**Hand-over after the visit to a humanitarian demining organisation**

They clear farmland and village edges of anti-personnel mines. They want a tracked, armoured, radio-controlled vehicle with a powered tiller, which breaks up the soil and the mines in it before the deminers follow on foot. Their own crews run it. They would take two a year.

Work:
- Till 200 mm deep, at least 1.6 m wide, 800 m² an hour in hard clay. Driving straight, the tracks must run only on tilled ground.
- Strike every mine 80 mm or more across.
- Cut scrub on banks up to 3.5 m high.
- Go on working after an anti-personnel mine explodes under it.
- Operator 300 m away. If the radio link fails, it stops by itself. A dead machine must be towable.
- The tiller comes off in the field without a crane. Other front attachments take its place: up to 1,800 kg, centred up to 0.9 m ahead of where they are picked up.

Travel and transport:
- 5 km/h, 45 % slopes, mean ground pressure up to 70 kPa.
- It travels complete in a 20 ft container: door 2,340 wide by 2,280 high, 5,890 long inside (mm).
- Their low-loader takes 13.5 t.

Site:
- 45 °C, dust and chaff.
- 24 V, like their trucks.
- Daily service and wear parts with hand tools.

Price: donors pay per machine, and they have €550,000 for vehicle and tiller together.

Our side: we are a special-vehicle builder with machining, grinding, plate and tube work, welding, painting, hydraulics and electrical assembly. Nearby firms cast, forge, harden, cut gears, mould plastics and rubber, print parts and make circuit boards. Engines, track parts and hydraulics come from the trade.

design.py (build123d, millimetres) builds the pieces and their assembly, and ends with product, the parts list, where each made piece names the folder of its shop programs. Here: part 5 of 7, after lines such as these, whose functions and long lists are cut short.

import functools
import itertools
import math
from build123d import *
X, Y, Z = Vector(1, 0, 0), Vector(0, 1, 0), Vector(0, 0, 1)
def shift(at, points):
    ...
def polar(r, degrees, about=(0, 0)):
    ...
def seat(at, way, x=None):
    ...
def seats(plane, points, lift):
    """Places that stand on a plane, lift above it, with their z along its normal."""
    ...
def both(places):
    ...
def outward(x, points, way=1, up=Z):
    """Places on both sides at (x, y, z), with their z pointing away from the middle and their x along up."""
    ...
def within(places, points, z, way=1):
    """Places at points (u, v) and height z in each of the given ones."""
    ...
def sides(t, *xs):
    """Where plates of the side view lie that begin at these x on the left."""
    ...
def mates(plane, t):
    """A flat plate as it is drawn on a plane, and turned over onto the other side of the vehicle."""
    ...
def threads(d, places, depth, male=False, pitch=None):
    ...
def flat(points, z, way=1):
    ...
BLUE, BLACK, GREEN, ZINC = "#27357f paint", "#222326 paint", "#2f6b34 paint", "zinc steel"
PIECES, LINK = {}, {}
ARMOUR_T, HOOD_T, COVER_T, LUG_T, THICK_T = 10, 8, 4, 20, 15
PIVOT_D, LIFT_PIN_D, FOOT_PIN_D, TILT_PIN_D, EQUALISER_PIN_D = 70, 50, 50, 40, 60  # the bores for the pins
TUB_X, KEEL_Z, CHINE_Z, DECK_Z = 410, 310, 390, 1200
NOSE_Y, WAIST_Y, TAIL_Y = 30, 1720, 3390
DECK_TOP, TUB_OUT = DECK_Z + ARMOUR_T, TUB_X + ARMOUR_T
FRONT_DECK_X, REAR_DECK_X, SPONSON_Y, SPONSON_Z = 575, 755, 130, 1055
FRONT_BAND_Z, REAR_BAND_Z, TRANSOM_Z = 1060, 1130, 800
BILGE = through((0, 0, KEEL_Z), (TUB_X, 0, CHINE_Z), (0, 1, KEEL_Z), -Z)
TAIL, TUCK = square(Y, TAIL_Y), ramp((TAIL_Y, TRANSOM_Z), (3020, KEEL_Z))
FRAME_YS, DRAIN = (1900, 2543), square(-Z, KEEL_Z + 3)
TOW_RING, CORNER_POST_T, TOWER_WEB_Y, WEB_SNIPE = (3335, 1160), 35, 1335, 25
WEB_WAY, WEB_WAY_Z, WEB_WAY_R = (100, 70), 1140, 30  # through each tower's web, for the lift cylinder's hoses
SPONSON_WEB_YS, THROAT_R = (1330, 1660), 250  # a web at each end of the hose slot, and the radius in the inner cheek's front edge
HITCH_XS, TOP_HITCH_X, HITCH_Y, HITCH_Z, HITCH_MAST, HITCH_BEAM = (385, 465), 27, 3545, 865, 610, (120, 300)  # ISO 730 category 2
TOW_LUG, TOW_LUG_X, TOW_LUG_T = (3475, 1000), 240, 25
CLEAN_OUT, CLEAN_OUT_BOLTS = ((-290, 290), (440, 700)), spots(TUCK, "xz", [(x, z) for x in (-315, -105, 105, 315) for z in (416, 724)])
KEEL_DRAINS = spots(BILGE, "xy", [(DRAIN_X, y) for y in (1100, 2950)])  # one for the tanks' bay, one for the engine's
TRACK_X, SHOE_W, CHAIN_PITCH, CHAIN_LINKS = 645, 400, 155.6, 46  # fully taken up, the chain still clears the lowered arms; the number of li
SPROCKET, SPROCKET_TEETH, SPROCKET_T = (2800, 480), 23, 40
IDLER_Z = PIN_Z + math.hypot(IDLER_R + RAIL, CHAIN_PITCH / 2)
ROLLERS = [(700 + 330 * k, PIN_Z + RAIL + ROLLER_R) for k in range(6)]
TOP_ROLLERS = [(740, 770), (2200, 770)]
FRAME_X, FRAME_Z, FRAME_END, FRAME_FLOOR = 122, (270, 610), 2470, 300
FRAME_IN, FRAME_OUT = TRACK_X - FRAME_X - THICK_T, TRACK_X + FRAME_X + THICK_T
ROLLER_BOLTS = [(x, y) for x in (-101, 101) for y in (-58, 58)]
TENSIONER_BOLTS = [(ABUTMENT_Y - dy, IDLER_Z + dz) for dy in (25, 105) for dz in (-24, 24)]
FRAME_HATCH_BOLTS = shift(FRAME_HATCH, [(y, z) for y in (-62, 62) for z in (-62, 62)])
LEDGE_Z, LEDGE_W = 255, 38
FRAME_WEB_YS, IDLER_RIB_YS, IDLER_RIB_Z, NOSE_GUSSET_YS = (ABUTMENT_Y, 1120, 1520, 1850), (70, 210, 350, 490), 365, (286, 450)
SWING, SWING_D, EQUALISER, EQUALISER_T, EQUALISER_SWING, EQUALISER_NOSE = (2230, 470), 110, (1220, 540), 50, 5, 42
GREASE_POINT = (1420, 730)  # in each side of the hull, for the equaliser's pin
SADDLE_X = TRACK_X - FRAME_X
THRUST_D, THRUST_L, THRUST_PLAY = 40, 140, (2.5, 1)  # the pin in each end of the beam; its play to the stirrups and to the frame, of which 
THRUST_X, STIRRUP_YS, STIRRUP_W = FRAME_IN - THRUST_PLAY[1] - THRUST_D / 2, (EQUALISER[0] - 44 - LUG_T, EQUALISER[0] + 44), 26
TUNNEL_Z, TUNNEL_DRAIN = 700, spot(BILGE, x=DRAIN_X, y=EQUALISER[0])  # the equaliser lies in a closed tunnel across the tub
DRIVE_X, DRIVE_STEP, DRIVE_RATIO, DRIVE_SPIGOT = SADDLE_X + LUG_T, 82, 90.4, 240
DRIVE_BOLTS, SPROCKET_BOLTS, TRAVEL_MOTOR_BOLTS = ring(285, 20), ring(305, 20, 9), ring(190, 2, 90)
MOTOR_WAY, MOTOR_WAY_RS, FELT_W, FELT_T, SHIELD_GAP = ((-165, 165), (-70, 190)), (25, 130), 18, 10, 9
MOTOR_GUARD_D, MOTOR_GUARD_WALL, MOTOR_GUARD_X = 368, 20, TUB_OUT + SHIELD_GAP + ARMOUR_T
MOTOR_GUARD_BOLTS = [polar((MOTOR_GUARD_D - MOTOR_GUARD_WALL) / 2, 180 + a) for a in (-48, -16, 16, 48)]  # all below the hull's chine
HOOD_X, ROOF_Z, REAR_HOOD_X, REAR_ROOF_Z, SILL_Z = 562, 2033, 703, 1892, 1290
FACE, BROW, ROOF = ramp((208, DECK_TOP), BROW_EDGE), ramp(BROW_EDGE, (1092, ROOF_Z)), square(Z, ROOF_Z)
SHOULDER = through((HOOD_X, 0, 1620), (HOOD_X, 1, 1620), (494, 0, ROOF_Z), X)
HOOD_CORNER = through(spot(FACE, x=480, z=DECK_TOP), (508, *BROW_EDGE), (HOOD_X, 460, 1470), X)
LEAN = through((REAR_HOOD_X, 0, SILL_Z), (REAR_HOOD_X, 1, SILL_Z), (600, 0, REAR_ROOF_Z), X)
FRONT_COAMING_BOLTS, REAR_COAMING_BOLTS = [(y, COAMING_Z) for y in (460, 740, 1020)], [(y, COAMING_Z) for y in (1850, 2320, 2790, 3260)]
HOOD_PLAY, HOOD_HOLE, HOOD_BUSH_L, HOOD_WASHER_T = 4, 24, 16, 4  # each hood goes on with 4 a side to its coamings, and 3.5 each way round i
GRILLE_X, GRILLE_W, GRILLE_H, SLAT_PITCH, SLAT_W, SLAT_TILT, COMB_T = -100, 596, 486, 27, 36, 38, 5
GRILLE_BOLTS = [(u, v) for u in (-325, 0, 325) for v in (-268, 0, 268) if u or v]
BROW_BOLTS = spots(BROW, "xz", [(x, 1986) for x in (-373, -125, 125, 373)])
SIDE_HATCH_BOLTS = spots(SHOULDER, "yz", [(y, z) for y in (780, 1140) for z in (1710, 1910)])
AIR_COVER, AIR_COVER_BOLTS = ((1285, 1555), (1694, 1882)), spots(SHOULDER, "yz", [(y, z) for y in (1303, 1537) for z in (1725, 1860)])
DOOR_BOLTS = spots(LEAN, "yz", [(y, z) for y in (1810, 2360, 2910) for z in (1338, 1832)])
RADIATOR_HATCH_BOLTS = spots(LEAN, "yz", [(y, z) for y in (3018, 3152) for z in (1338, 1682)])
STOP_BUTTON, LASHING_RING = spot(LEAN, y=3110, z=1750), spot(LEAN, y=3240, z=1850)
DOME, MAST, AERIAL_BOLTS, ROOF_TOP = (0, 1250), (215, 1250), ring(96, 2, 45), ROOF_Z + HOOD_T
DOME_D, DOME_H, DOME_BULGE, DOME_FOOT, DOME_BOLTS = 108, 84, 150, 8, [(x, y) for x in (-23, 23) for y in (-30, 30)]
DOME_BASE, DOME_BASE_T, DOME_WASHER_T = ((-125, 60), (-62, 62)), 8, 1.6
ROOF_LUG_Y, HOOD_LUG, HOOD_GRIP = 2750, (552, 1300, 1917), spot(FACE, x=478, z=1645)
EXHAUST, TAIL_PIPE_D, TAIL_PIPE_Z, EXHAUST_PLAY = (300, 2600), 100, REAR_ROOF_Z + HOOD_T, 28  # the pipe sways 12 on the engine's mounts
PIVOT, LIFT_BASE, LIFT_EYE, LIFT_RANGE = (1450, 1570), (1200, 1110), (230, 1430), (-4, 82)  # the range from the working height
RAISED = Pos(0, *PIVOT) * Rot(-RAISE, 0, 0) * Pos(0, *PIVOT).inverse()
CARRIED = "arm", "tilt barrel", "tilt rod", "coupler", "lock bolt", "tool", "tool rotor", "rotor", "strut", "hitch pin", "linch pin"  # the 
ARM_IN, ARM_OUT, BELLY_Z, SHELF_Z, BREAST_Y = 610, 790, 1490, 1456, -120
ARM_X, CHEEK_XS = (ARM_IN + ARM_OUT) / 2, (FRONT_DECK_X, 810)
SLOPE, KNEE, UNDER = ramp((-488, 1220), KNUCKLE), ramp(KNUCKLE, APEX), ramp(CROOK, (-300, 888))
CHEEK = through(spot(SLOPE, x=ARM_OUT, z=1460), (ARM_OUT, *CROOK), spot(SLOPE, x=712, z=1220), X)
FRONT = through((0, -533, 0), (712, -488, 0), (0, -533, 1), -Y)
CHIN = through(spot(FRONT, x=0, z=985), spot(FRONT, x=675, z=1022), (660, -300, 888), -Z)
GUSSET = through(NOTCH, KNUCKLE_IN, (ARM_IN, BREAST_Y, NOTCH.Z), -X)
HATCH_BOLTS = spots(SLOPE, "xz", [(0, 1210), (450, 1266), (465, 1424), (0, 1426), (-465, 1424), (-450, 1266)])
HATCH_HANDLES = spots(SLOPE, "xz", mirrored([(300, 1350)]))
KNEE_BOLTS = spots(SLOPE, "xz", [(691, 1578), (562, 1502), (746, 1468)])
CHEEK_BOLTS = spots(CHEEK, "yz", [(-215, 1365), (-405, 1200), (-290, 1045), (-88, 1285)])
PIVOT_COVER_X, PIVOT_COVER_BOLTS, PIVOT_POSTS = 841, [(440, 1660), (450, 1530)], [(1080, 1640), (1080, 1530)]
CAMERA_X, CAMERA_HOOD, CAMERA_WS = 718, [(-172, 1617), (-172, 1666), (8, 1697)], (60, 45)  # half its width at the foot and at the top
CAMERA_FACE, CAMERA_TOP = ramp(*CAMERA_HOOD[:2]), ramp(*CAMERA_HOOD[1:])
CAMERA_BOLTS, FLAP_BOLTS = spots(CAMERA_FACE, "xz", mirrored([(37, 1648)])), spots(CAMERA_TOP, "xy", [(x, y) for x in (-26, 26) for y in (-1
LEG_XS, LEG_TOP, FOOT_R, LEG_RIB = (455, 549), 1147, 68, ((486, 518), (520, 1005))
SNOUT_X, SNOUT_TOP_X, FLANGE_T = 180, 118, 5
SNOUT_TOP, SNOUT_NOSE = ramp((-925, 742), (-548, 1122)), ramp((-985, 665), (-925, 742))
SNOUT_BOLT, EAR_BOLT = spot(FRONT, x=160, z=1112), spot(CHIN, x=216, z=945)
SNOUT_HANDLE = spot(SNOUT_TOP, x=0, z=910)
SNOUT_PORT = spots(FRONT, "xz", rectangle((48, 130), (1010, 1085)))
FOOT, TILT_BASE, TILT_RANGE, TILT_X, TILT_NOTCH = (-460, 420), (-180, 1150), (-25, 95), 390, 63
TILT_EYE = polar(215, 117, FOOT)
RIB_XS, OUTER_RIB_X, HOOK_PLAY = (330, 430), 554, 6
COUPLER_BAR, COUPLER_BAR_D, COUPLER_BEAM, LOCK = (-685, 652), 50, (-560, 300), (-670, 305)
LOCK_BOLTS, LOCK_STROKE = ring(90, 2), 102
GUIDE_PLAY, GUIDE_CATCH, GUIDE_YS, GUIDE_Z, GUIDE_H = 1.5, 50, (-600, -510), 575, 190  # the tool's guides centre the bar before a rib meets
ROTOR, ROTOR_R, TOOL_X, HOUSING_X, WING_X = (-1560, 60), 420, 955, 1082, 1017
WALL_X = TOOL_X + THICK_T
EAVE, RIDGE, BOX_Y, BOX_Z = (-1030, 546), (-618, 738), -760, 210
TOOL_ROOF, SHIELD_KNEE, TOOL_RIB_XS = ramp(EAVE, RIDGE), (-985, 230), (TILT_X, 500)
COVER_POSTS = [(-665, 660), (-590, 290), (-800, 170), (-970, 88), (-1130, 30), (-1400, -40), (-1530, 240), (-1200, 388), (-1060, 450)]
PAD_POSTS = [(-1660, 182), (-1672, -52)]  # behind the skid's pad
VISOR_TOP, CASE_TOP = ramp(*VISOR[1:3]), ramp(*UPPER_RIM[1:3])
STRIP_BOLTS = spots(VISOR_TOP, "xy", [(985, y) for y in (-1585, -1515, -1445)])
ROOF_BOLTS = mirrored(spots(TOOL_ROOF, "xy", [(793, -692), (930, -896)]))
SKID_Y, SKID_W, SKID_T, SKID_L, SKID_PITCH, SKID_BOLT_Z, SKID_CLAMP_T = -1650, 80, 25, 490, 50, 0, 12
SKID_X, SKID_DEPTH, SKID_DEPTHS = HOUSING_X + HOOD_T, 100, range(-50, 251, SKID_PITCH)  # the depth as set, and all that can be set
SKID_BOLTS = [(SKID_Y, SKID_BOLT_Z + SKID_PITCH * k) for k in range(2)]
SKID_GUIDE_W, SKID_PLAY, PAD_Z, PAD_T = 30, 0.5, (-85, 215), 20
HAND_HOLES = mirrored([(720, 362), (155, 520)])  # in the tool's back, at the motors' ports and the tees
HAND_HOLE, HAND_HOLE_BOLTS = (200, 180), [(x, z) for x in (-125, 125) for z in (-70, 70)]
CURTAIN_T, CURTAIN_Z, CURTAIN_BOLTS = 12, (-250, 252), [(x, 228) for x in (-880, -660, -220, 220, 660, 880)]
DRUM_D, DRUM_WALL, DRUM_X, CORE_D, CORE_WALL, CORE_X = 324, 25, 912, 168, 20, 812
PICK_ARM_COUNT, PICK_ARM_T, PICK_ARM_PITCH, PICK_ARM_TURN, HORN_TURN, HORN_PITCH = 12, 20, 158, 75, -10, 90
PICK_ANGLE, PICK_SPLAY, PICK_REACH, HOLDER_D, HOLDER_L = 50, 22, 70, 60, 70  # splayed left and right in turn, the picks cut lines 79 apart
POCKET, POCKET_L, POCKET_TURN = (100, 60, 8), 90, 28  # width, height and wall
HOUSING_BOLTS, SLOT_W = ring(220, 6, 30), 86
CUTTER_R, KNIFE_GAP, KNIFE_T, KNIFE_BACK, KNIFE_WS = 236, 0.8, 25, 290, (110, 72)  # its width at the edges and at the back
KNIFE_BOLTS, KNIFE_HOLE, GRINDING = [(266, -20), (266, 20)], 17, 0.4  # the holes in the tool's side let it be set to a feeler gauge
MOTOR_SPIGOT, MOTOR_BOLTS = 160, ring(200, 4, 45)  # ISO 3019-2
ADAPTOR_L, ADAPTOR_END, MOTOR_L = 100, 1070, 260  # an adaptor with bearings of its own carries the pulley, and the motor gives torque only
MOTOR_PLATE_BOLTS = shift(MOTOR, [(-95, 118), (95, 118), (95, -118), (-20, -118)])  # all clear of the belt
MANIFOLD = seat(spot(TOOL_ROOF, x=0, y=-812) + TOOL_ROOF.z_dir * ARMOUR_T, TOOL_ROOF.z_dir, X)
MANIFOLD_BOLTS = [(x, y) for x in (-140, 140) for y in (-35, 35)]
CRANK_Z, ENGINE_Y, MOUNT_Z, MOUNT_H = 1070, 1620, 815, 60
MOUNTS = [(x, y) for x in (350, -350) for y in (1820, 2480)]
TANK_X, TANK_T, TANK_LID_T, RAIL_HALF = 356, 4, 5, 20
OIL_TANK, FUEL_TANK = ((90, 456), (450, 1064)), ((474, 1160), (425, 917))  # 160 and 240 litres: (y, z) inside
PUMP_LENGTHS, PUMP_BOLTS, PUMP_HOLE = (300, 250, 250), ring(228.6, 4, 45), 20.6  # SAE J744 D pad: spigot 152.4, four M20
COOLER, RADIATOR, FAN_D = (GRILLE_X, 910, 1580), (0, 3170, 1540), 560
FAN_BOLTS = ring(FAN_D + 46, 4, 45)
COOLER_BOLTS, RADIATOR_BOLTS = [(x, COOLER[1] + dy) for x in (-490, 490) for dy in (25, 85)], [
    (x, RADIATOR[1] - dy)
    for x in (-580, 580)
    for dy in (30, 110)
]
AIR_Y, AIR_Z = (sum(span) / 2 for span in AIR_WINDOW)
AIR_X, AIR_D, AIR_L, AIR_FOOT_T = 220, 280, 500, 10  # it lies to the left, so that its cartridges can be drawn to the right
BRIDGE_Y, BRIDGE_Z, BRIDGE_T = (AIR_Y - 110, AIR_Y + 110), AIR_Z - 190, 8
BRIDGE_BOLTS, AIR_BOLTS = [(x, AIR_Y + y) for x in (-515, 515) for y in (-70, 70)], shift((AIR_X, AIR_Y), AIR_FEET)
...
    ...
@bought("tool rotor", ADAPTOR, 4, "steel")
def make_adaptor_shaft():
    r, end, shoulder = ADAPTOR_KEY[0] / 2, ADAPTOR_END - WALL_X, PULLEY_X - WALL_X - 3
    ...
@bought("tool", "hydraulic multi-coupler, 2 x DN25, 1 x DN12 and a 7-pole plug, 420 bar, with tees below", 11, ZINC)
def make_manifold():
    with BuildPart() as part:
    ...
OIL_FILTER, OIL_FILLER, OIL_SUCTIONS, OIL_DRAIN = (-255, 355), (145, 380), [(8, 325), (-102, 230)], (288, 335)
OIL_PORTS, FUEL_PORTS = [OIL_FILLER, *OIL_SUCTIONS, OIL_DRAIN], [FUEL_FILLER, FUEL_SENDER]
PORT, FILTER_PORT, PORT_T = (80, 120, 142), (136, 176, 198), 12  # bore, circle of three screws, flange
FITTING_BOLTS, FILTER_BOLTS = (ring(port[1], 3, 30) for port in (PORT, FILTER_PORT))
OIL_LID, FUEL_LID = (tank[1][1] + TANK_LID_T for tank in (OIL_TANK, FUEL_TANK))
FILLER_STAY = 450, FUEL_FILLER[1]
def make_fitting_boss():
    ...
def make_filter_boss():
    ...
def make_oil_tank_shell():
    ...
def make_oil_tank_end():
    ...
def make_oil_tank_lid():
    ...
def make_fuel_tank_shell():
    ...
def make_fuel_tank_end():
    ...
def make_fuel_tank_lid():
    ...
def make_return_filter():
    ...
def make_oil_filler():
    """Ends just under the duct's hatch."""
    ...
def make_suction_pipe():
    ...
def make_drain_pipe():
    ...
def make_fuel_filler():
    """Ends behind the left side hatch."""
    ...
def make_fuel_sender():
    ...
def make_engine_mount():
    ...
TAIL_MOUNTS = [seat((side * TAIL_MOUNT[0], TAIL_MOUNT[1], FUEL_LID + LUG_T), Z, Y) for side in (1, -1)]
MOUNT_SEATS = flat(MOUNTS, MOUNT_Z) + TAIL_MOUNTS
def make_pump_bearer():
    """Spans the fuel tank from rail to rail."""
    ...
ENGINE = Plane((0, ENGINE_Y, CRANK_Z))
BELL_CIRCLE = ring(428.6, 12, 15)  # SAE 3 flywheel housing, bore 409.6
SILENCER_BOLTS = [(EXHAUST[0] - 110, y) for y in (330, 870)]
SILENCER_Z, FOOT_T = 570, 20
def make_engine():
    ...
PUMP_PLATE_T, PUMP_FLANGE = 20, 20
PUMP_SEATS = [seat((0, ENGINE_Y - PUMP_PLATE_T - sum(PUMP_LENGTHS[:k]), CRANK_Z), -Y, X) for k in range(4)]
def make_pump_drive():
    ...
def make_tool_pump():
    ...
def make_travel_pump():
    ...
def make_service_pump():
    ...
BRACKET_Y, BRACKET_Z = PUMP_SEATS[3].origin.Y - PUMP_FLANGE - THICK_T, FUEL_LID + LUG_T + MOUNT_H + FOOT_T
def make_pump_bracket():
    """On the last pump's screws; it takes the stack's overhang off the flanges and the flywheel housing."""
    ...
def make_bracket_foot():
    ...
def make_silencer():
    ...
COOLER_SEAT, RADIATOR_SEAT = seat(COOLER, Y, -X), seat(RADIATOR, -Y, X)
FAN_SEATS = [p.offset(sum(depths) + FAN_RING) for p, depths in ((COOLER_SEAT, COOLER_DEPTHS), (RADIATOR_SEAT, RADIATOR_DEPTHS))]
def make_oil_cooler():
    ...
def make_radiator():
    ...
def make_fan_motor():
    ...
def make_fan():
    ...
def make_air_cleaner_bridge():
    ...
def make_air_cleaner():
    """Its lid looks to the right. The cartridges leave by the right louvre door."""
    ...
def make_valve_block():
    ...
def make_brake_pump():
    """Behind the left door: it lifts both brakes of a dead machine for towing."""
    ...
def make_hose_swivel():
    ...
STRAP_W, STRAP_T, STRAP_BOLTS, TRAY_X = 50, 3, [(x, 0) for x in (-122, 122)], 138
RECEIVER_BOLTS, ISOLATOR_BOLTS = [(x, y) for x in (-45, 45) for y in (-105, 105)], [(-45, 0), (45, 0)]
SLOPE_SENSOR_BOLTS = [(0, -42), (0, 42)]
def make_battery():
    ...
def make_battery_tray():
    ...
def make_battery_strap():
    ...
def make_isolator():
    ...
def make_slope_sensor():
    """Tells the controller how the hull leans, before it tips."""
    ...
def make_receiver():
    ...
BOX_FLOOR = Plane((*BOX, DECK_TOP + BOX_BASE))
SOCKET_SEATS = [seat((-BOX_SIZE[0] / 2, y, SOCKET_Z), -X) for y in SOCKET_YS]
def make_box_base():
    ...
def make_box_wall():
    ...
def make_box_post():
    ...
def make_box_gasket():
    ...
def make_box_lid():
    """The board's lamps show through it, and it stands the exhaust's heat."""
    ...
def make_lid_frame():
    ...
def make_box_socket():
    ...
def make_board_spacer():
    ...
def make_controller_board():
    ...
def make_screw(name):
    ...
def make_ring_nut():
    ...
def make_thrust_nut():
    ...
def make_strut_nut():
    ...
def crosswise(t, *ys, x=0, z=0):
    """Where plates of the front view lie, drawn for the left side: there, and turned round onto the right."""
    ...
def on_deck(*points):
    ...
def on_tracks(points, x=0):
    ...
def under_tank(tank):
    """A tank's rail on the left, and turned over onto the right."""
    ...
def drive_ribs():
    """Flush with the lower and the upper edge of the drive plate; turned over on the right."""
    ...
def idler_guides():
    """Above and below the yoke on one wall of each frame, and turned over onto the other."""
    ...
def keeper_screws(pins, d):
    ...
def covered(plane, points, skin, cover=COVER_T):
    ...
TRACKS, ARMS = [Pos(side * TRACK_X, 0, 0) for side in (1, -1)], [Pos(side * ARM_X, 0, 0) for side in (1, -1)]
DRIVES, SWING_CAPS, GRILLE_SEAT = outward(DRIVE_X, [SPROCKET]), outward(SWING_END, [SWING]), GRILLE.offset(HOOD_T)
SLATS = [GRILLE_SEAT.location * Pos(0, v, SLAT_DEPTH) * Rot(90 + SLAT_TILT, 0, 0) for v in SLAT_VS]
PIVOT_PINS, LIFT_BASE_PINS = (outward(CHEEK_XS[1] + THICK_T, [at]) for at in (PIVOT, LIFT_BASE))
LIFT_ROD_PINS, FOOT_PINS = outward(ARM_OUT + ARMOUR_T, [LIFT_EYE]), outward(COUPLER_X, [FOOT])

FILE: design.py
TILT_PINS, COUPLER_PINS, LOCKS = (outward(RIB_XS[0], [at], -1, up) for at, up in ((TILT_BASE, Z), (TILT_EYE, Y), (LOCK, Z)))
PIVOT_BOSSES, FOOT_BOSSES = outward(ARM_IN - ARMOUR_T, [PIVOT], up=Y), outward(LEG_XS[0], [FOOT], up=-Z)
EQUALISER_PIN = seat((0, EQUALISER_CHEEK_YS[1] + LUG_T, EQUALISER[1]), Y, Z)
THRUST_BOLTS = flat([(x, EQUALISER[0]) for x in (THRUST_X, -THRUST_X)], EQUALISER[1] + NECK_H / 2)
FILTER, FITTINGS = flat([OIL_FILTER], OIL_LID + PORT_T), flat(OIL_PORTS, OIL_LID + PORT_T) + flat(FUEL_PORTS, FUEL_LID + PORT_T)
CAMERAS, SWIVELS = [Pos(x, 0, 0) for x in (CAMERA_X, -CAMERA_X)], [seat((side * ARM_X, SWIVEL[1], TOWER_FLOOR), Z, X * side) for side in (1, -1)]
MOTOR_SHIELDS, SLOT_WASHERS = outward(MOTOR_GUARD_X, [SPROCKET], -1), outward(WALL_X + LUG_T, MOTOR_PLATE_BOLTS)
GUIDES, KNIVES = [Pos(0, 0, GUIDE_Z) * Rot(0, a, 0) for a in (0, 180)], outward(TOOL_X - KNIFE_T, [ROTOR], up=Y)
KNIFE_WASHERS = outward(WALL_X, shift(ROTOR, KNIFE_BOLTS))
TOOL_NIPPLES = both(seats(CASE_TOP, [RIM_NIPPLE + X * WALL_X], HOOD_T))
HOOD_SEATS = outward(HOOD_X - HOOD_PLAY, FRONT_COAMING_BOLTS) + outward(REAR_HOOD_X - HOOD_PLAY, REAR_COAMING_BOLTS)
GUARD_X = FRAME_OUT + THICK_T
GUSSET_YS = [y + dy for y, _ in ROLLERS for dy in (-86, 78)]
PICK_ARMS = [
    seat(((k - (PICK_ARM_COUNT - 1) / 2) * PICK_ARM_PITCH, *ROTOR), X, Z).location * Rot(0, 0, PICK_ARM_TURN * k)
    for k in range(PICK_ARM_COUNT)
]
HALF_STARS = [arm * Rot(0, 0, turn) for arm in PICK_ARMS for turn in (0, 180)]
HORNS = [half * Rot(0, 0, turn) for half in HALF_STARS for turn in (0, HORN_PITCH)]
HOLDERS = [
    horn * seat((*holder_point(), 0), (*polar(1, PICK_ANGLE), 0), Z).location * Rot(0, PICK_SPLAY * way, 0) * Pos(0, 0, -HOLDER_L / 2)
    for horn, way in zip(HORNS, itertools.cycle((1, -1)))
]
POCKETS = [
    arm * Rot(0, 0, POCKET_TURN + turn) * seat(((DRUM_D + POCKET[1]) / 2, 0, PICK_ARM_PITCH / 2), X, Z).location
    for arm in PICK_ARMS[::2]
    for turn in (0, 180)
]
HOOK_XS = [side * (TILT_X + way * ((RIB_XS[1] - RIB_XS[0]) / 2 - LUG_T - HOOK_PLAY)) - LUG_T / 2 for side in (1, -1) for way in (-1, 1)]

# All are class 10.9 and set with threadlocker, which the bill has no word for
SCREWS = {  # link, standard, thread, length, places
    "Equaliser keeper screw": ("hull", "ISO4017", 10, 25, keeper_screws([EQUALISER_PIN], EQUALISER_PIN_D)),
    "Thrust bolt": ("equaliser", "ISO4017", 10, 80, THRUST_BOLTS),
    "Swing cap screw": ("hull", "ISO4017", 12, 35, within(SWING_CAPS, SWING_BOLTS, 12)),
    "Pivot keeper screw": ("hull", "ISO10642", 10, 20, keeper_screws(PIVOT_PINS, PIVOT_D)),
    "Tower keeper screw": ("hull", "ISO4017", 10, 20, keeper_screws(LIFT_BASE_PINS, LIFT_PIN_D)),
    "Oil tank screw": ("hull", "ISO4017", 10, 20, flat(tank_bolts(OIL_TANK), OIL_LID)),
    "Fuel tank screw": ("hull", "ISO4017", 10, 20, flat(tank_bolts(FUEL_TANK), FUEL_LID)),
    "Fitting screw": ("hull", "ISO4017", 6, 16, within(FILTER, FILTER_BOLTS, 6) + within(FITTINGS, FITTING_BOLTS, 6)),
    "Belly hatch screw": ("hull", "ISO4017", 12, 20, seats(TUCK, CLEAN_OUT_BOLTS, 2 * ARMOUR_T)),
    "Swivel screw": ("hull", "ISO4017", 8, 16, within(SWIVELS, SWIVEL_BOLTS, 8)),
    "Bearer screw": ("hull", "ISO4017", 10, 40, flat(BEARER_BOLTS, FUEL_LID + LUG_T)),
    "Mount screw": ("hull", "ISO4017", 10, 20, within(MOUNT_SEATS, MOUNT_BOLTS, 6)),
    "Engine screw": ("hull", "ISO4017", 16, 45, within(MOUNT_SEATS, [(0, 0)], MOUNT_H + FOOT_T)),
    "Pump drive screw": ("hull", "ISO4017", 10, 40, within(PUMP_SEATS[:1], BELL_CIRCLE, 0)),
    "Pump screw": ("hull", "ISO4017", 20, 40, within(PUMP_SEATS[:3], PUMP_BOLTS, PUMP_FLANGE)),
    "Bracket screw": ("hull", "ISO4017", 20, 55, within(PUMP_SEATS[3:], PUMP_BOLTS, PUMP_FLANGE + THICK_T)),
    "Silencer screw": ("hull", "ISO4017", 10, 25, within([ENGINE], SILENCER_BOLTS, SILENCER_Z + 8)),
    "Cooler screw": ("hull", "ISO4017", 10, 20, flat(COOLER_BOLTS + RADIATOR_BOLTS, DECK_TOP + 10)),
    "Fan screw": ("hull", "ISO4017", 10, 20, within(FAN_SEATS, FAN_BOLTS, 8)),
    "Bridge screw": ("hull", "ISO4017", 10, 20, flat(BRIDGE_BOLTS, DECK_TOP + BRIDGE_T)),
    "Air cleaner screw": ("hull", "ISO4017", 8, 16, flat(AIR_BOLTS, BRIDGE_Z, -1)),
    "Valve screw": ("hull", "ISO4017", 10, 25, within(on_deck(VALVES), VALVE_BOLTS, 12)),
    "Strap screw": ("hull", "ISO4017", 8, 12, within(on_deck(*BATTERIES), STRAP_BOLTS, ARMOUR_T + STRAP_T)),
    "Deck screw": (
        "hull", "ISO4017", 8, 16,
        [
            p
            for at, bolts in (
                (ISOLATOR, ISOLATOR_BOLTS), (RECEIVER, RECEIVER_BOLTS), (BOX, BOX_BOLTS), (FILLER_STAY, [(0, 0)]), (BRAKE_PUMP, BRAKE_PUMP_BOLTS),
                (SLOPE_SENSOR, SLOPE_SENSOR_BOLTS),
            )
            for p in within(on_deck(at), bolts, 6)
        ],
    ),
    "Board screw": ("hull", "ISO7045", 3, 6, within([BOX_FLOOR], BOARD_HOLES, BOARD_LIFT + BOARD_T)),
    "Lid screw": ("hull", "ISO4017", 6, 20, within([BOX_FLOOR], BOX_POSTS, BOX_H + LID_T + BOX_BASE)),
    "Aerial screw": ("hull", "ISO4017", 6, 12, within(flat([DOME, MAST], ROOF_Z), AERIAL_BOLTS, -6, -1)),
    "Dome screw": ("hull", "ISO4017", 6, 16, within(flat([DOME], ROOF_TOP), DOME_BOLTS, DOME_BASE_T + DOME_FOOT + DOME_WASHER_T)),
    "Brow screw": ("hull", "ISO4017", 8, 16, seats(BROW, BROW_BOLTS, HOOD_T)),
    "Grille screw": ("hull", "ISO4017", 8, 16, within([GRILLE_SEAT], GRILLE_BOLTS, COMB_T)),
    "Side hatch screw": ("hull", "ISO4017", 8, 12, covered(SHOULDER, SIDE_HATCH_BOLTS + AIR_COVER_BOLTS, HOOD_T)),
    "Door screw": ("hull", "ISO4017", 8, 12, covered(LEAN, DOOR_BOLTS + RADIATOR_HATCH_BOLTS, HOOD_T)),
    "Duct screw": ("hull", "ISO4017", 6, 10, flat(DUCT_HATCH_BOLTS, DUCT_Z + COVER_T)),
    "Hood screw": ("hull", "ISO4017", 10, 30, [p.offset(HOOD_BUSH_L + HOOD_WASHER_T) for p in HOOD_SEATS]),
    "Roller screw": (
        "track frame", "ISO4017", 16, 50,
        within(flat([(x, y) for x in (TRACK_X, -TRACK_X) for y, _ in ROLLERS], 0), ROLLER_BOLTS, FRAME_FLOOR - 30, -1),
    ),
    "Top roller screw": (
        "track frame", "ISO4017", 16, 35, [p for side in (1, -1) for p in on_tracks(TOP_ROLLERS, side * (FRAME_X + THICK_T + ARMOUR_T))]
    ),
    "Tensioner screw": ("track frame", "ISO4017", 16, 40, outward(FRAME_OUT, TENSIONER_BOLTS)),
    "Frame hatch screw": ("track frame", "ISO4017", 10, 16, outward(FRAME_OUT + COVER_T, FRAME_HATCH_BOLTS)),
    "Shield screw": ("track frame", "ISO10642", 10, 25, within(MOTOR_SHIELDS, MOTOR_GUARD_BOLTS, ARMOUR_T)),
    "Drive screw": ("track frame", "ISO4017", 18, 40, within(DRIVES, DRIVE_BOLTS, -LUG_T, -1)),
    "Travel motor screw": ("track frame", "ISO4017", 12, 35, within(DRIVES, TRAVEL_MOTOR_BOLTS, -LUG_T - 16, -1)),
    "Sprocket screw": ("sprocket", "ISO4762", 16, 60, within(DRIVES, SPROCKET_BOLTS, DRIVE_STEP + SPROCKET_T)),
    "Arm keeper screw": ("arm", "ISO4017", 10, 25, keeper_screws(LIFT_ROD_PINS, LIFT_PIN_D) + keeper_screws(TILT_PINS, TILT_PIN_D)),
    "Hatch screw": ("arm", "ISO4017", 10, 16, seats(SLOPE, HATCH_BOLTS, ARMOUR_T + COVER_T)),
    "Knee screw": ("arm", "ISO4017", 10, 16, covered(SLOPE, KNEE_BOLTS, ARMOUR_T)),
    "Cheek screw": ("arm", "ISO4017", 10, 16, covered(CHEEK, CHEEK_BOLTS, ARMOUR_T)),
    "Flap screw": ("arm", "ISO4017", 6, 8, seats(CAMERA_TOP, [p + camera.position for camera in CAMERAS for p in FLAP_BOLTS], 2 * COVER_T)),
    "Camera screw": ("arm", "ISO4017", 6, 8, seats(CAMERA_FACE, [p + camera.position for camera in CAMERAS for p in CAMERA_BOLTS], COVER_T)),
    "Pivot cover screw": (
        "arm", "ISO4017", 10, 16, outward(ARM_OUT + ARMOUR_T + COVER_T, PIVOT_COVER_BOLTS) + outward(PIVOT_COVER_X + COVER_T, PIVOT_POSTS)
    ),
    "Snout screw": ("arm", "ISO4017", 10, 16, covered(FRONT, [SNOUT_BOLT], ARMOUR_T, FLANGE_T) + covered(CHIN, [EAR_BOLT], ARMOUR_T, FLANGE_T)),
    "Lift guard screw": (
        "lift barrel", "ISO4017", 8, 16, [Plane(p.location * pad.offset(COVER_T).location) for p in LIFT_SEATS for pad in LIFT_PADS]
    ),
    "Tilt guard screw": (
        "tilt barrel", "ISO4017", 8, 12, [Plane(p.location * pad.offset(COVER_T).location) for p in TILT_SEATS for pad in TILT_PADS]
    ),
    "Coupler keeper screw": ("coupler", "ISO4017", 10, 25, keeper_screws(FOOT_PINS, FOOT_PIN_D) + keeper_screws(COUPLER_PINS, TILT_PIN_D)),
    "Lock screw": ("coupler", "ISO4017", 10, 25, within(LOCKS, LOCK_BOLTS, LATCH_FLANGE)),
    "Strut bolt": ("tool", "ISO4017", STRUT_BOLT_D, 90, fork_pins(TOOL_FORKS, FOOT_GRIP)),
    "Housing screw": ("tool", "ISO10642", 12, 35, within(HOUSING_SEATS, HOUSING_BOLTS, HOUSING_FLANGE + CAP_T)),
    "Tool motor screw": ("tool", "ISO4017", 16, 140, within(MOTOR_SEATS, MOTOR_BOLTS, -ADAPTOR_L - 20, -1)),
    "Motor plate screw": ("tool", "ISO4017", 12, 40, [p.offset(SLOT_WASHER_T) for p in SLOT_WASHERS]),
    "Knife screw": ("tool", "ISO4017", 12, 40, [p.offset(SLOT_WASHER_T) for p in KNIFE_WASHERS]),
    "Jack screw": ("tool", "ISO4762", 12, 50, [p.offset(JACK_GAP + THICK_T) for p in JACK_SEATS]),
    "Nose screw": ("tool", "ISO4017", 12, 25, within(NOSE_BAR_SEATS, NOSE_BOLTS, ARMOUR_T)),
    "Belt cover screw": ("tool", "ISO4017", 12, 25, outward(SKID_X, COVER_POSTS)),
    "Pad screw": ("tool", "ISO10642", 12, 50, outward(SKID_X + PAD_T, PAD_POSTS)),
    "Leg screw": ("tool", "ISO4017", 16, 35, outward(TOOL_X - LUG_T, LEG_BOLTS, -1)),
    "Hose hatch screw": ("tool", "ISO4017", 10, 25, [seat((x, BACK_Y + HOOD_T, z), Y) for at in HAND_HOLES for x, z in shift(at, HAND_HOLE_BOLTS)]),
    "Strip screw": ("tool", "ISO4017", 8, 12, covered(VISOR_TOP, STRIP_BOLTS, HOOD_T)),
    "Roof screw": ("tool", "ISO4017", 16, 20, seats(TOOL_ROOF, ROOF_BOLTS, ARMOUR_T)),  # they blank the threads for slinging the tool
    "Skid screw": ("tool", "ISO4017", 20, 55, outward(SKID_X + PAD_T + SKID_T + SKID_CLAMP_T, SKID_BOLTS)),
    "Panel screw": ("tool", "ISO4017", 8, 12, PANEL_SCREWS),
    "Curtain screw": ("tool", "ISO4017", 10, 30, [seat((x, BACK_Y + CURTAIN_T + 6, z), Y) for x, z in CURTAIN_BOLTS]),
    "Manifold screw": ("tool", "ISO4017", 10, 30, within([MANIFOLD], MANIFOLD_BOLTS, 20)),
}

for name, (link, standard, d, length, _) in SCREWS.items():
    PIECES[name], LINK[name] = {"bought": f"{standard} M{d}x{length}"}, link
for name, grams in (("Drive screw", 130), ("Strut bolt", 220)):
    d, length = SCREWS[name][2:4]
    PIECES[name] = {
        "bought": f"hexagon screw M{d} x {length}, class 10.9", "material": "steel", "finish": ZINC,
        "grams": grams, "threads": threads(d, [Plane.XY], length, male=True),
    }


def screws(name):
    pose = RAISED if LINK[name] in CARRIED else Location()
    return [pose * place.location * make_screw(name) for place in SCREWS[name][4]]


if __name__ == "__main__":
    HERE, ROTOR_AXIS = Location(), Pos(0, *ROTOR)
    assembly = Compound(children=[
        HERE * make_keel(),  # Keel-1
        *[p * make_hull_side() for p in sides(ARMOUR_T, TUB_X)],  # Hull side
        *[p * make_motor_seal() for p in sides(FELT_T, TUB_OUT)],  # Motor seal
        HERE * make_nose_plate(),  # Nose plate-1
        HERE * make_tuck_plate(),  # Tuck plate-1
        HERE * make_belly_hatch(),  # Belly hatch-1
        Pos(0, TAIL_Y, 0) * make_transom(),  # Transom-1
        *[p * make_corner_post() for p in sides(CORNER_POST_T, REAR_DECK_X - CORNER_POST_T)],  # Corner post
        Pos(0, 0, DECK_Z) * make_deck(),  # Deck-1
        HERE * make_left_sponson(),  # Left sponson-1
        HERE * make_right_sponson(),  # Right sponson-1
        *[Pos(0, sum(REAR_SPONSON) / 2, 0) * Rot(0, 0, a) * make_rear_sponson() for a in (0, 180)],  # Rear sponson
        *[p * make_sponson_end() for p in crosswise(ARMOUR_T, SPONSON_Y - ARMOUR_T)],  # Sponson end
        *[p * make_sponson_web() for p in crosswise(ARMOUR_T, *SPONSON_WEB_YS)],  # Sponson web
        *[p * make_waist_plate() for p in crosswise(ARMOUR_T, WAIST_Y, REAR_SPONSON[1])],  # Waist plate
        *[Pos(0, y, 0) * make_floor_frame() for y in FRAME_YS],  # Floor frame
        *[Pos(0, y, 0) * make_equaliser_cheek() for y in EQUALISER_CHEEK_YS],  # Equaliser cheek
        Pos(0, 0, TUNNEL_Z) * make_tunnel_lid(),  # Tunnel lid-1
        Pos(0, 0, CHINE_Z) * make_front_floor(),  # Front floor-1
        *[Pos(0, y, CHINE_Z) * make_rear_floor() for y in FRAME_YS],  # Rear floor
        *[p * make_keel_plug() for p in seats(BILGE, KEEL_DRAINS, ARMOUR_T)],  # Keel plug
        Pos(0, TAIL_Y - HITCH_BEAM[0] / 2, (TRANSOM_Z + DECK_Z) / 2) * make_hitch_beam(),  # Hitch beam-1
        *[p * make_oil_tank_rail() for p in under_tank(OIL_TANK)],  # Oil tank rail
        *[p * make_fuel_tank_rail() for p in under_tank(FUEL_TANK)],  # Fuel tank rail
        *[p * make_engine_shelf() for p in flat(MOUNTS, MOUNT_Z - THICK_T)],  # Engine shelf
        *[Pos(x, y, MOUNT_Z - THICK_T) * Rot(0, 0, 180 * (x < 0)) * Pos(0, -ARMOUR_T / 2, 0) * make_shelf_gusset() for x, y in MOUNTS],  # Shelf gusset
        *[p * make_front_coaming() for p in sides(ARMOUR_T, HOOD_X - HOOD_PLAY - ARMOUR_T)],  # Front coaming
        *[p * make_rear_coaming() for p in sides(ARMOUR_T, REAR_HOOD_X - HOOD_PLAY - ARMOUR_T)],  # Rear coaming
        *[p * make_hood_bush() for p in HOOD_SEATS],  # Hood bush
        *[p.offset(HOOD_BUSH_L) * make_hood_washer() for p in HOOD_SEATS],  # Hood washer
        *[p * make_inner_tower_cheek() for p in sides(THICK_T, CHEEK_XS[0])],  # Inner tower cheek
        *[p * make_outer_tower_cheek() for p in sides(THICK_T, CHEEK_XS[1])],  # Outer tower cheek
        *[p * make_tower_back() for p in ARMS],  # Tower back
        *[p * Pos(0, TOWER_WEB_Y, 0) * make_tower_web() for p in ARMS],  # Tower web
        *[p * make_hull_trim() for p in outward(TUB_X, [SLOT_MIDDLE], up=Y)],  # Hull trim
        *[p * make_tower_trim() for p in outward(FRONT_DECK_X - ARMOUR_T, [SLOT_MIDDLE], up=Y)],  # Tower trim
        *[p * seat((0, TOWER_WEB_Y, WEB_WAY_Z), Y, X).location * make_web_trim() for p in ARMS],  # Web trim
        *[p * make_hose_swivel() for p in SWIVELS],  # Hose swivel
        *[p * make_hitch_plate() for p in sides(LUG_T, *HITCH_XS)],  # Hitch plate
        *[p * make_top_hitch_plate() for p in sides(LUG_T, TOP_HITCH_X)],  # Top hitch plate
        *[p * make_tow_lug() for p in sides(TOW_LUG_T, TOW_LUG_X)],  # Tow lug
        *[p * make_tow_ring() for p in outward(REAR_DECK_X, [TOW_RING])],  # Tow ring
        *[p * make_swing_boss() for p in outward(SWING_BOSS_X, [SWING])],  # Swing boss
        seat((0, *SWING), X, Z) * make_swing_shaft(),  # Swing shaft-1
        *[p * make_swing_cap() for p in SWING_CAPS],  # Swing cap
        Pos(0, EQUALISER_Y, EQUALISER[1]) * make_equaliser(),  # Equaliser-1
        seat((0, EQUALISER[0] - EQUALISER_BUSH_L / 2, EQUALISER[1]), Y) * make_equaliser_bush(),  # Equaliser bush-1
        EQUALISER_PIN * make_equaliser_pin(),  # Equaliser pin-1
        *[seat((x, EQUALISER[0] - THRUST_L / 2, EQUALISER[1]), Y, Z) * make_thrust_pin() for x in (THRUST_X, -THRUST_X)],  # Thrust pin
        *[p * make_thrust_nut() for p in within(THRUST_BOLTS, [(0, 0)], -NECK_H, -1)],  # Thrust nut
        *[p * make_hull_nipple() for p in SWING_CAPS + outward(TUB_OUT, [GREASE_POINT])],  # Hull nipple
        *[p * make_pivot_pin() for p in PIVOT_PINS],  # Pivot pin
        *[p * make_pivot_shim() for p in outward(CHEEK_XS[0] + THICK_T, [PIVOT]) + outward(CHEEK_XS[1], [PIVOT], -1)],  # Pivot shim
        *[p * make_lift_base_pin() for p in LIFT_BASE_PINS],  # Lift base pin
        HERE * make_hood_top(),  # Hood top-1
        HERE * make_left_hood_side(),  # Left hood side-1
        HERE * make_right_hood_side(),  # Right hood side-1
        *[p * make_hood_corner() for p in mates(HOOD_CORNER, HOOD_T)],  # Hood corner
        *[p * make_side_hatch() for p in mates(SHOULDER.offset(HOOD_T), COVER_T)],  # Side hatch
        *[p * make_air_cover() for p in mates(SHOULDER.offset(HOOD_T), COVER_T)],  # Air cover
        HERE * make_cooler_baffle(),  # Cooler baffle-1
        *[Pos(x, 0, 0) * make_duct_side() for x in (DUCT_XS[0] - COVER_T, DUCT_XS[1])],  # Duct side
        Pos(0, 0, DUCT_Z - COVER_T) * make_duct_floor(),  # Duct floor-1
        Pos(0, 0, DUCT_Z) * make_duct_hatch(),  # Duct hatch-1
        *[p * make_hood_lug() for p in crosswise(ARMOUR_T, HOOD_LUG[1])],  # Hood lug
        *[p.location * Pos(-ARMOUR_T / 2, 0, 0) * make_hood_grip() for p in covered(FACE, [HOOD_GRIP], HOOD_T, 0)],  # Hood grip
        GRILLE_SEAT * make_grille_frame(),  # Grille frame-1
        *[GRILLE_SEAT.location * Pos(x, 0, 0) * make_grille_comb() for x in (-GRILLE_W / 2 - COMB_T, -COMB_T / 2, GRILLE_W / 2)],  # Grille comb
        *[p * Pos(0, 0, -COVER_T / 2) * make_grille_slat() for p in SLATS],  # Grille slat
        Pos(*DOME, ROOF_TOP) * make_dome_base(),  # Dome base-1
        Pos(*DOME, ROOF_TOP + DOME_BASE_T) * make_dome(),  # Dome-1
        *[p * make_dome_washer() for p in within(flat([DOME], ROOF_TOP), DOME_BOLTS, DOME_BASE_T + DOME_FOOT)],  # Dome washer
        *[Pos(*MAST, ROOF_TOP) * Rot(0, 0, a) * make_mast_skirt() for a in (0, 180)],  # Mast skirt
        Pos(*DOME, ROOF_Z) * make_satellite_aerial(),  # Satellite aerial-1
        Pos(*MAST, ROOF_Z) * make_radio_aerial(),  # Radio aerial-1
        HERE * make_rear_hood_top(),  # Rear hood top-1
        HERE * make_left_rear_side(),  # Left rear side-1
        HERE * make_right_rear_side(),  # Right rear side-1
        Pos(0, WAIST_Y + ARMOUR_T - HOOD_T, 0) * make_rear_hood_portal(),  # Rear hood portal-1
        Pos(0, RADIATOR[1] + 4, 0) * make_radiator_baffle(),  # Radiator baffle-1
        *[p * make_louvre_door() for p in mates(LEAN.offset(HOOD_T), COVER_T)],  # Louvre door
        *[p * make_radiator_hatch() for p in mates(LEAN.offset(HOOD_T), COVER_T)],  # Radiator hatch
        Pos(*EXHAUST, TAIL_PIPE_Z) * make_exhaust_cowl(),  # Exhaust cowl-1
        *[p * make_roof_lug() for p in crosswise(ARMOUR_T, ROOF_LUG_Y, z=REAR_ROOF_Z + HOOD_T)],  # Roof lug
        *[p * make_stop_button() for p in covered(LEAN, [STOP_BUTTON], HOOD_T, 0)],  # Stop button
        *[seat(p.origin, p.z_dir, p.z_dir.cross(Y)) * make_lashing_ring() for p in covered(LEAN, [LASHING_RING], HOOD_T, 0)],  # Lashing ring
        *[p * make_ring_nut() for p in within(covered(LEAN, [LASHING_RING], 0, 0), [(0, 0)], 0, -1)],  # Ring nut
        HERE * make_oil_tank_shell(),  # Oil tank shell-1
        *[Pos(0, y, 0) * make_oil_tank_end() for y in (OIL_TANK[0][0] - TANK_T, OIL_TANK[0][1])],  # Oil tank end
        Pos(0, 0, OIL_TANK[1][1]) * make_oil_tank_lid(),  # Oil tank lid-1
        HERE * make_fuel_tank_shell(),  # Fuel tank shell-1
        *[Pos(0, y, 0) * make_fuel_tank_end() for y in (FUEL_TANK[0][0] - TANK_T, FUEL_TANK[0][1])],  # Fuel tank end
        Pos(0, 0, FUEL_TANK[1][1]) * make_fuel_tank_lid(),  # Fuel tank lid-1
        *[p.offset(-PORT_T) * make_fitting_boss() for p in FITTINGS],  # Fitting boss
        FILTER[0].offset(-PORT_T) * make_filter_boss(),  # Filter boss-1
        FILTER[0] * make_return_filter(),  # Return filter-1
        FITTINGS[0] * make_oil_filler(),  # Oil filler-1
        *[p * make_suction_pipe() for p in FITTINGS[1:3]],  # Suction pipe
        FITTINGS[3] * make_drain_pipe(),  # Drain pipe-1
        FITTINGS[4] * make_fuel_filler(),  # Fuel filler-1
        FITTINGS[5] * make_fuel_sender(),  # Fuel sender-1
        Pos(0, 0, FUEL_LID) * make_pump_bearer(),  # Pump bearer-1
        *[p * make_engine_mount() for p in MOUNT_SEATS],  # Engine mount
        ENGINE * make_engine(),  # Engine-1
        ENGINE * make_silencer(),  # Silencer-1
        PUMP_SEATS[0] * make_pump_drive(),  # Pump drive-1
        PUMP_SEATS[0] * make_tool_pump(),  # Tool pump-1
        *[p * make_travel_pump() for p in PUMP_SEATS[1:3]],  # Travel pump
        PUMP_SEATS[3] * make_service_pump(),  # Service pump-1
        Pos(0, BRACKET_Y, 0) * make_pump_bracket(),  # Pump bracket-1
        *[Pos(p.offset(MOUNT_H).origin) * make_bracket_foot() for p in TAIL_MOUNTS],  # Bracket foot
        COOLER_SEAT * make_oil_cooler(),  # Oil cooler-1
        RADIATOR_SEAT * make_radiator(),  # Radiator-1
        *[p * make_fan_motor() for p in FAN_SEATS],  # Fan motor
        *[p * make_fan() for p in FAN_SEATS],  # Fan
        HERE * make_air_cleaner_bridge(),  # Air cleaner bridge-1
        Pos(AIR_X, AIR_Y, AIR_Z) * make_air_cleaner(),  # Air cleaner-1
        Pos(*VALVES, DECK_TOP) * make_valve_block(),  # Valve block-1
        Pos(*BRAKE_PUMP, DECK_TOP) * make_brake_pump(),  # Brake pump-1
        *[p * make_battery_tray() for p in on_deck(*BATTERIES)],  # Battery tray
        *[p * make_battery() for p in on_deck(*BATTERIES)],  # Battery
        *[p * make_battery_strap() for p in on_deck(*BATTERIES)],  # Battery strap
        Pos(*ISOLATOR, DECK_TOP) * make_isolator(),  # Isolator-1
        Pos(*RECEIVER, DECK_TOP) * make_receiver(),  # Receiver-1
        Pos(*SLOPE_SENSOR, DECK_TOP) * make_slope_sensor(),  # Slope sensor-1
        Pos(*BOX, DECK_TOP) * make_box_base(),  # Box base-1
        BOX_FLOOR * make_box_wall(),  # Box wall-1
        *[p * make_box_post() for p in within([BOX_FLOOR], BOX_POSTS, 0)],  # Box post
        BOX_FLOOR.offset(BOX_H - GASKET_GAP) * make_box_gasket(),  # Box gasket-1
        BOX_FLOOR.offset(BOX_H) * make_box_lid(),  # Box lid-1
        BOX_FLOOR.offset(BOX_H + LID_T) * make_lid_frame(),  # Lid frame-1
        *[BOX_FLOOR.location * p.location * make_box_socket() for p in SOCKET_SEATS],  # Box socket
        *[p * make_board_spacer() for p in within([BOX_FLOOR], BOARD_HOLES, 0)],  # Board spacer
        BOX_FLOOR.offset(BOARD_LIFT) * make_controller_board(),  # Controller board-1
        *[p * make_track() for p in TRACKS],  # Track
        *[p * make_outer_frame_side() for p in sides(THICK_T, FRAME_OUT - THICK_T)],  # Outer frame side
        *[p * make_frame_hatch() for p in sides(COVER_T, FRAME_OUT)],  # Frame hatch
        *[p * make_inner_frame_side() for p in sides(THICK_T, FRAME_IN)],  # Inner frame side
        *[p * make_frame_roof() for p in TRACKS],  # Frame roof
        *[p * Pos(0, 0, FRAME_FLOOR) * make_frame_floor() for p in TRACKS],  # Frame floor
        *[p * make_frame_end() for p in crosswise(ARMOUR_T, FRAME_END - ARMOUR_T)],  # Frame end
        *[p * Pos(0, y, 0) * make_frame_web() for p in TRACKS for y in FRAME_WEB_YS],  # Frame web
        *[p * make_drive_plate() for p in sides(LUG_T, SADDLE_X)],  # Drive plate
        *[p * make_drive_rib() for p in drive_ribs()],  # Drive rib
        *[p * make_motor_guard() for p in outward(SADDLE_X, [SPROCKET], -1)],  # Motor guard
        *[p * make_motor_shield() for p in MOTOR_SHIELDS],  # Motor shield
        *[p * make_drive_cover() for p in MOTOR_SHIELDS],  # Drive cover
        *[p * make_saddle() for p in sides(LUG_T, SADDLE_X)],  # Saddle
        *[p * make_stirrup() for p in crosswise(LUG_T, *STIRRUP_YS)],  # Stirrup
        *[p * make_idler_guide() for p in idler_guides()],  # Idler guide
        *[p * make_rock_guard() for p in sides(THICK_T, FRAME_OUT, FRAME_IN - THICK_T)],  # Rock guard
        *[Pos(side * (GUARD_X + LEDGE_W / 2), 0, LEDGE_Z) * make_guard_ledge() for side in (1, -1)],  # Guard ledge
        *[p * make_guard_gusset() for p in crosswise(HOOD_T, *NOSE_GUSSET_YS, *GUSSET_YS, x=GUARD_X, z=LEDGE_Z + HOOD_T)],  # Guard gusset
        *[p * Pos(0, HOOD_T, 0) * Rot(180, 0, 0) * make_guard_gusset() for p in crosswise(HOOD_T, *GUSSET_YS, x=GUARD_X, z=LEDGE_Z)],  # Guard gusset
        *[p * make_idler_rib() for p in crosswise(ARMOUR_T, *IDLER_RIB_YS, x=FRAME_OUT, z=IDLER_RIB_Z)],  # Idler rib
        *[p * Pos(0, *at) * make_top_roller_post() for p in sides(ARMOUR_T, FRAME_OUT, FRAME_IN - ARMOUR_T) for at in TOP_ROLLERS],  # Top roller post
        *[p * make_swing_tube() for p in outward(SWING_TUBE[0], [SWING])],  # Swing tube
        *[p * make_swing_bush() for p in outward(SWING_TUBE[1], [SWING]) + outward(SWING_TUBE[0], [SWING], -1)],  # Swing bush
        *[p * make_roller() for p in on_tracks(ROLLERS)],  # Roller
        *[Pos(p.origin) * make_roller_shaft() for p in on_tracks(ROLLERS)],  # Roller shaft
        *[p * make_top_roller() for p in on_tracks(TOP_ROLLERS)],  # Top roller
        *[p * make_top_roller_shaft() for p in on_tracks(TOP_ROLLERS)],  # Top roller shaft
        *[p * make_idler() for p in on_tracks([idler_centre()])],  # Idler
        *[p * Pos(0, *idler_centre()) * make_idler_yoke() for p in TRACKS],  # Idler yoke
        *[p * Pos(0, 0, IDLER_Z) * Rot(0, a, 0) * make_tensioner() for p, a in zip(TRACKS, (0, 180))],  # Tensioner
        *[p * make_drive_spindle() for p in DRIVES],  # Drive spindle
        *[p * make_drive_hub() for p in DRIVES],  # Drive hub
        *[p * make_sun_shaft() for p in DRIVES],  # Sun shaft
        *[p * make_travel_motor() for p in DRIVES],  # Travel motor
        *[seat(p.offset(DRIVE_STEP).origin, p.z_dir, Y) * make_sprocket() for p in DRIVES],  # Sprocket
        RAISED * make_slope_plate(),  # Slope plate-1
        RAISED * make_front_plate(),  # Front plate-1
        RAISED * make_chin_plate(),  # Chin plate-1
        RAISED * make_under_plate(),  # Under plate-1
        RAISED * make_breast_plate(),  # Breast plate-1
        *[RAISED * (p * make_diaphragm()) for p in mates(DIAPHRAGMS[0], ARMOUR_T)],  # Diaphragm
        *[RAISED * (p * make_outer_diaphragm()) for p in mates(DIAPHRAGMS[1], ARMOUR_T)],  # Outer diaphragm
        *[RAISED * (p * make_diaphragm_trim()) for plane in DIAPHRAGMS for p in outward(plane.origin.X, [HOSE_WAY])],  # Diaphragm trim
        *[RAISED * (p * make_port_trim()) for p in both([seat((SNOUT_PORT[0] + SNOUT_PORT[2]) / 2, FRONT.z_dir, SNOUT_PORT[1] - SNOUT_PORT[0])])],  # Port trim
        *[RAISED * (p * make_knee_gusset()) for p in mates(GUSSET, ARMOUR_T)],  # Knee gusset
        RAISED * make_left_arm_side(),  # Left arm side-1
        RAISED * make_right_arm_side(),  # Right arm side-1
        *[RAISED * (p * make_inner_arm_side()) for p in sides(ARMOUR_T, ARM_IN - ARMOUR_T)],  # Inner arm side
        RAISED * make_left_arm_top(),  # Left arm top-1
        RAISED * make_right_arm_top(),  # Right arm top-1
        *[RAISED * (p * Pos(0, 0, BELLY_Z - ARMOUR_T) * make_arm_belly()) for p in ARMS],  # Arm belly
        *[RAISED * (p * make_pivot_boss()) for p in PIVOT_BOSSES],  # Pivot boss
        *[RAISED * (p * make_pivot_bush()) for p in outward(ARM_OUT + ARMOUR_T, [PIVOT]) + outward(ARM_IN - ARMOUR_T, [PIVOT], -1)],  # Pivot bush
        *[RAISED * (p.offset(-EYE_BOSS_L) * make_eye_boss()) for p in LIFT_ROD_PINS + outward(ARM_IN - ARMOUR_T, [LIFT_EYE], -1)],  # Eye boss
        *[RAISED * (p * make_lift_rod_pin()) for p in LIFT_ROD_PINS],  # Lift rod pin
        *[RAISED * (p * make_tilt_rib()) for p in sides(LUG_T, *RIB_XS)],  # Tilt rib
        *[RAISED * (p * make_tilt_pin()) for p in TILT_PINS],  # Tilt pin
        *[RAISED * (p * make_inner_leg_side()) for p in sides(THICK_T, LEG_XS[0])],  # Inner leg side
        *[RAISED * (p * make_outer_leg_side()) for p in sides(THICK_T, LEG_XS[1] - THICK_T)],  # Outer leg side

        *[RAISED * (p * make_leg_strap()) for p in mates(FRONT_SKIN, ARMOUR_T)],  # Leg strap
        *[RAISED * (p * make_leg_rib()) for p in mates(STRAP_SKIN, COVER_T)],  # Leg rib
        *[RAISED * (p * make_leg_back()) for p in mates(LEG_BACK, ARMOUR_T)],  # Leg back
        *[RAISED * (p * make_foot_boss()) for p in FOOT_BOSSES],  # Foot boss
        *[RAISED * (p.location * boss_nipple(boss).location * make_arm_nipple()) for boss, places in ((PIVOT_BOSS, PIVOT_BOSSES), (FOOT_BOSS, FOOT_BOSSES)) for p in places],  # Arm nipple
        *[RAISED * (p * make_foot_bush()) for p in outward(LEG_XS[1], [FOOT]) + outward(LEG_XS[0], [FOOT], -1)],  # Foot bush
        *[RAISED * (p * make_fork_lug()) for p in fork_lugs(ARM_FORKS)],  # Fork lug
        *[RAISED * (p * make_spare_fork_lug()) for p in fork_lugs(SPARE_FORKS)],  # Spare fork lug
        RAISED * make_hatch(),  # Hatch-1
        *[RAISED * (p * make_handle()) for p in seats(SLOPE, HATCH_HANDLES, ARMOUR_T + COVER_T)],  # Handle
        *[RAISED * (p * make_handle()) for p in seats(SNOUT_TOP, [SNOUT_HANDLE], COVER_T)],  # Handle
        *[RAISED * (p * make_knee_cover()) for p in mates(SLOPE_SKIN, COVER_T)],  # Knee cover
        *[RAISED * (p * make_cheek_cover()) for p in mates(CHEEK_SKIN, COVER_T)],  # Cheek cover
        RAISED * make_left_pivot_cover(),  # Left pivot cover-1
        RAISED * make_right_pivot_cover(),  # Right pivot cover-1
        *[RAISED * (p * make_pivot_cover_post()) for p in outward(ARM_OUT + ARMOUR_T, PIVOT_POSTS)],  # Pivot cover post
        *[RAISED * (p * make_camera_hood()) for p in CAMERAS],  # Camera hood
        *[RAISED * (p * make_camera_flap()) for p in CAMERAS],  # Camera flap
        *[RAISED * (p * q * make_camera_cheek()) for p in CAMERAS for q in mates(CAMERA_SIDE, COVER_T)],  # Camera cheek
        RAISED * make_snout_flange(),  # Snout flange-1
        RAISED * make_snout(),  # Snout-1
        RAISED * make_snout_nose(),  # Snout nose-1
        *[RAISED * (p * make_snout_ear()) for p in mates(CHIN_SKIN, FLANGE_T)],  # Snout ear
        *[p * make_lift_barrel() for p in LIFT_SEATS],  # Lift barrel
        *[p * make_lift_rod() for p in LIFT_SEATS],  # Lift rod
        *[p * make_lift_guard() for p in LIFT_SEATS],  # Lift guard
        *[p.location * Pos(0, LIFT_GUARD_Y[1], 0) * make_lift_guard_lid() for p in LIFT_SEATS],  # Lift guard lid
        *[RAISED * (p * make_tilt_barrel()) for p in TILT_SEATS],  # Tilt barrel
        *[RAISED * (p * make_tilt_rod()) for p in TILT_SEATS],  # Tilt rod
        *[RAISED * (p * make_tilt_guard()) for p in TILT_SEATS],  # Tilt guard
        RAISED * (STRUT_SEATS[0] * make_left_strut()),  # Left strut-1
        RAISED * (STRUT_SEATS[1] * make_right_strut()),  # Right strut-1
        *[RAISED * (p * make_lower_strut_ball()) for p in STRUT_FEET],  # Lower strut ball
        *[RAISED * (p * make_hitch_pin()) for p in fork_pins(ARM_FORKS, FORK_OUT)],  # Hitch pin
        *[RAISED * (p * make_linch_pin()) for p in LINCH_SEATS],  # Linch pin
        *[RAISED * (p * make_strut_nut()) for p in within(fork_pins(TOOL_FORKS, -FOOT_GRIP), [(0, 0)], 0, -1)],  # Strut nut
        *[RAISED * (p * make_coupler_rib()) for p in sides(LUG_T, *RIB_XS)],  # Coupler rib
        *[RAISED * (p * make_outer_coupler_rib()) for p in sides(LUG_T, OUTER_RIB_X)],  # Outer coupler rib
        RAISED * Pos(0, *COUPLER_BAR) * make_coupler_bar(),  # Coupler bar-1
        RAISED * Pos(0, *COUPLER_BEAM) * make_coupler_beam(),  # Coupler beam-1
        *[RAISED * (p * make_foot_pin()) for p in FOOT_PINS],  # Foot pin
        *[RAISED * (p * make_coupler_pin()) for p in COUPLER_PINS],  # Coupler pin
        *[RAISED * (p * make_lock_housing()) for p in LOCKS],  # Lock housing
        *[RAISED * (p * make_lock_bolt()) for p in LOCKS],  # Lock bolt
        RAISED * make_tool_roof(),  # Tool roof-1
        RAISED * make_primary_shield(),  # Primary shield-1
        RAISED * Pos(0, BOX_Y, 0) * make_tool_back(),  # Tool back-1
        *[RAISED * (Pos(x, BACK_Y, z) * make_hose_hatch()) for x, z in HAND_HOLES],  # Hose hatch
        *[RAISED * (p * make_coupler_guide()) for p in GUIDES],  # Coupler guide
        *[RAISED * (p * Pos(0, 0, -ARMOUR_T / 2) * make_guide_gusset()) for p in GUIDES],  # Guide gusset
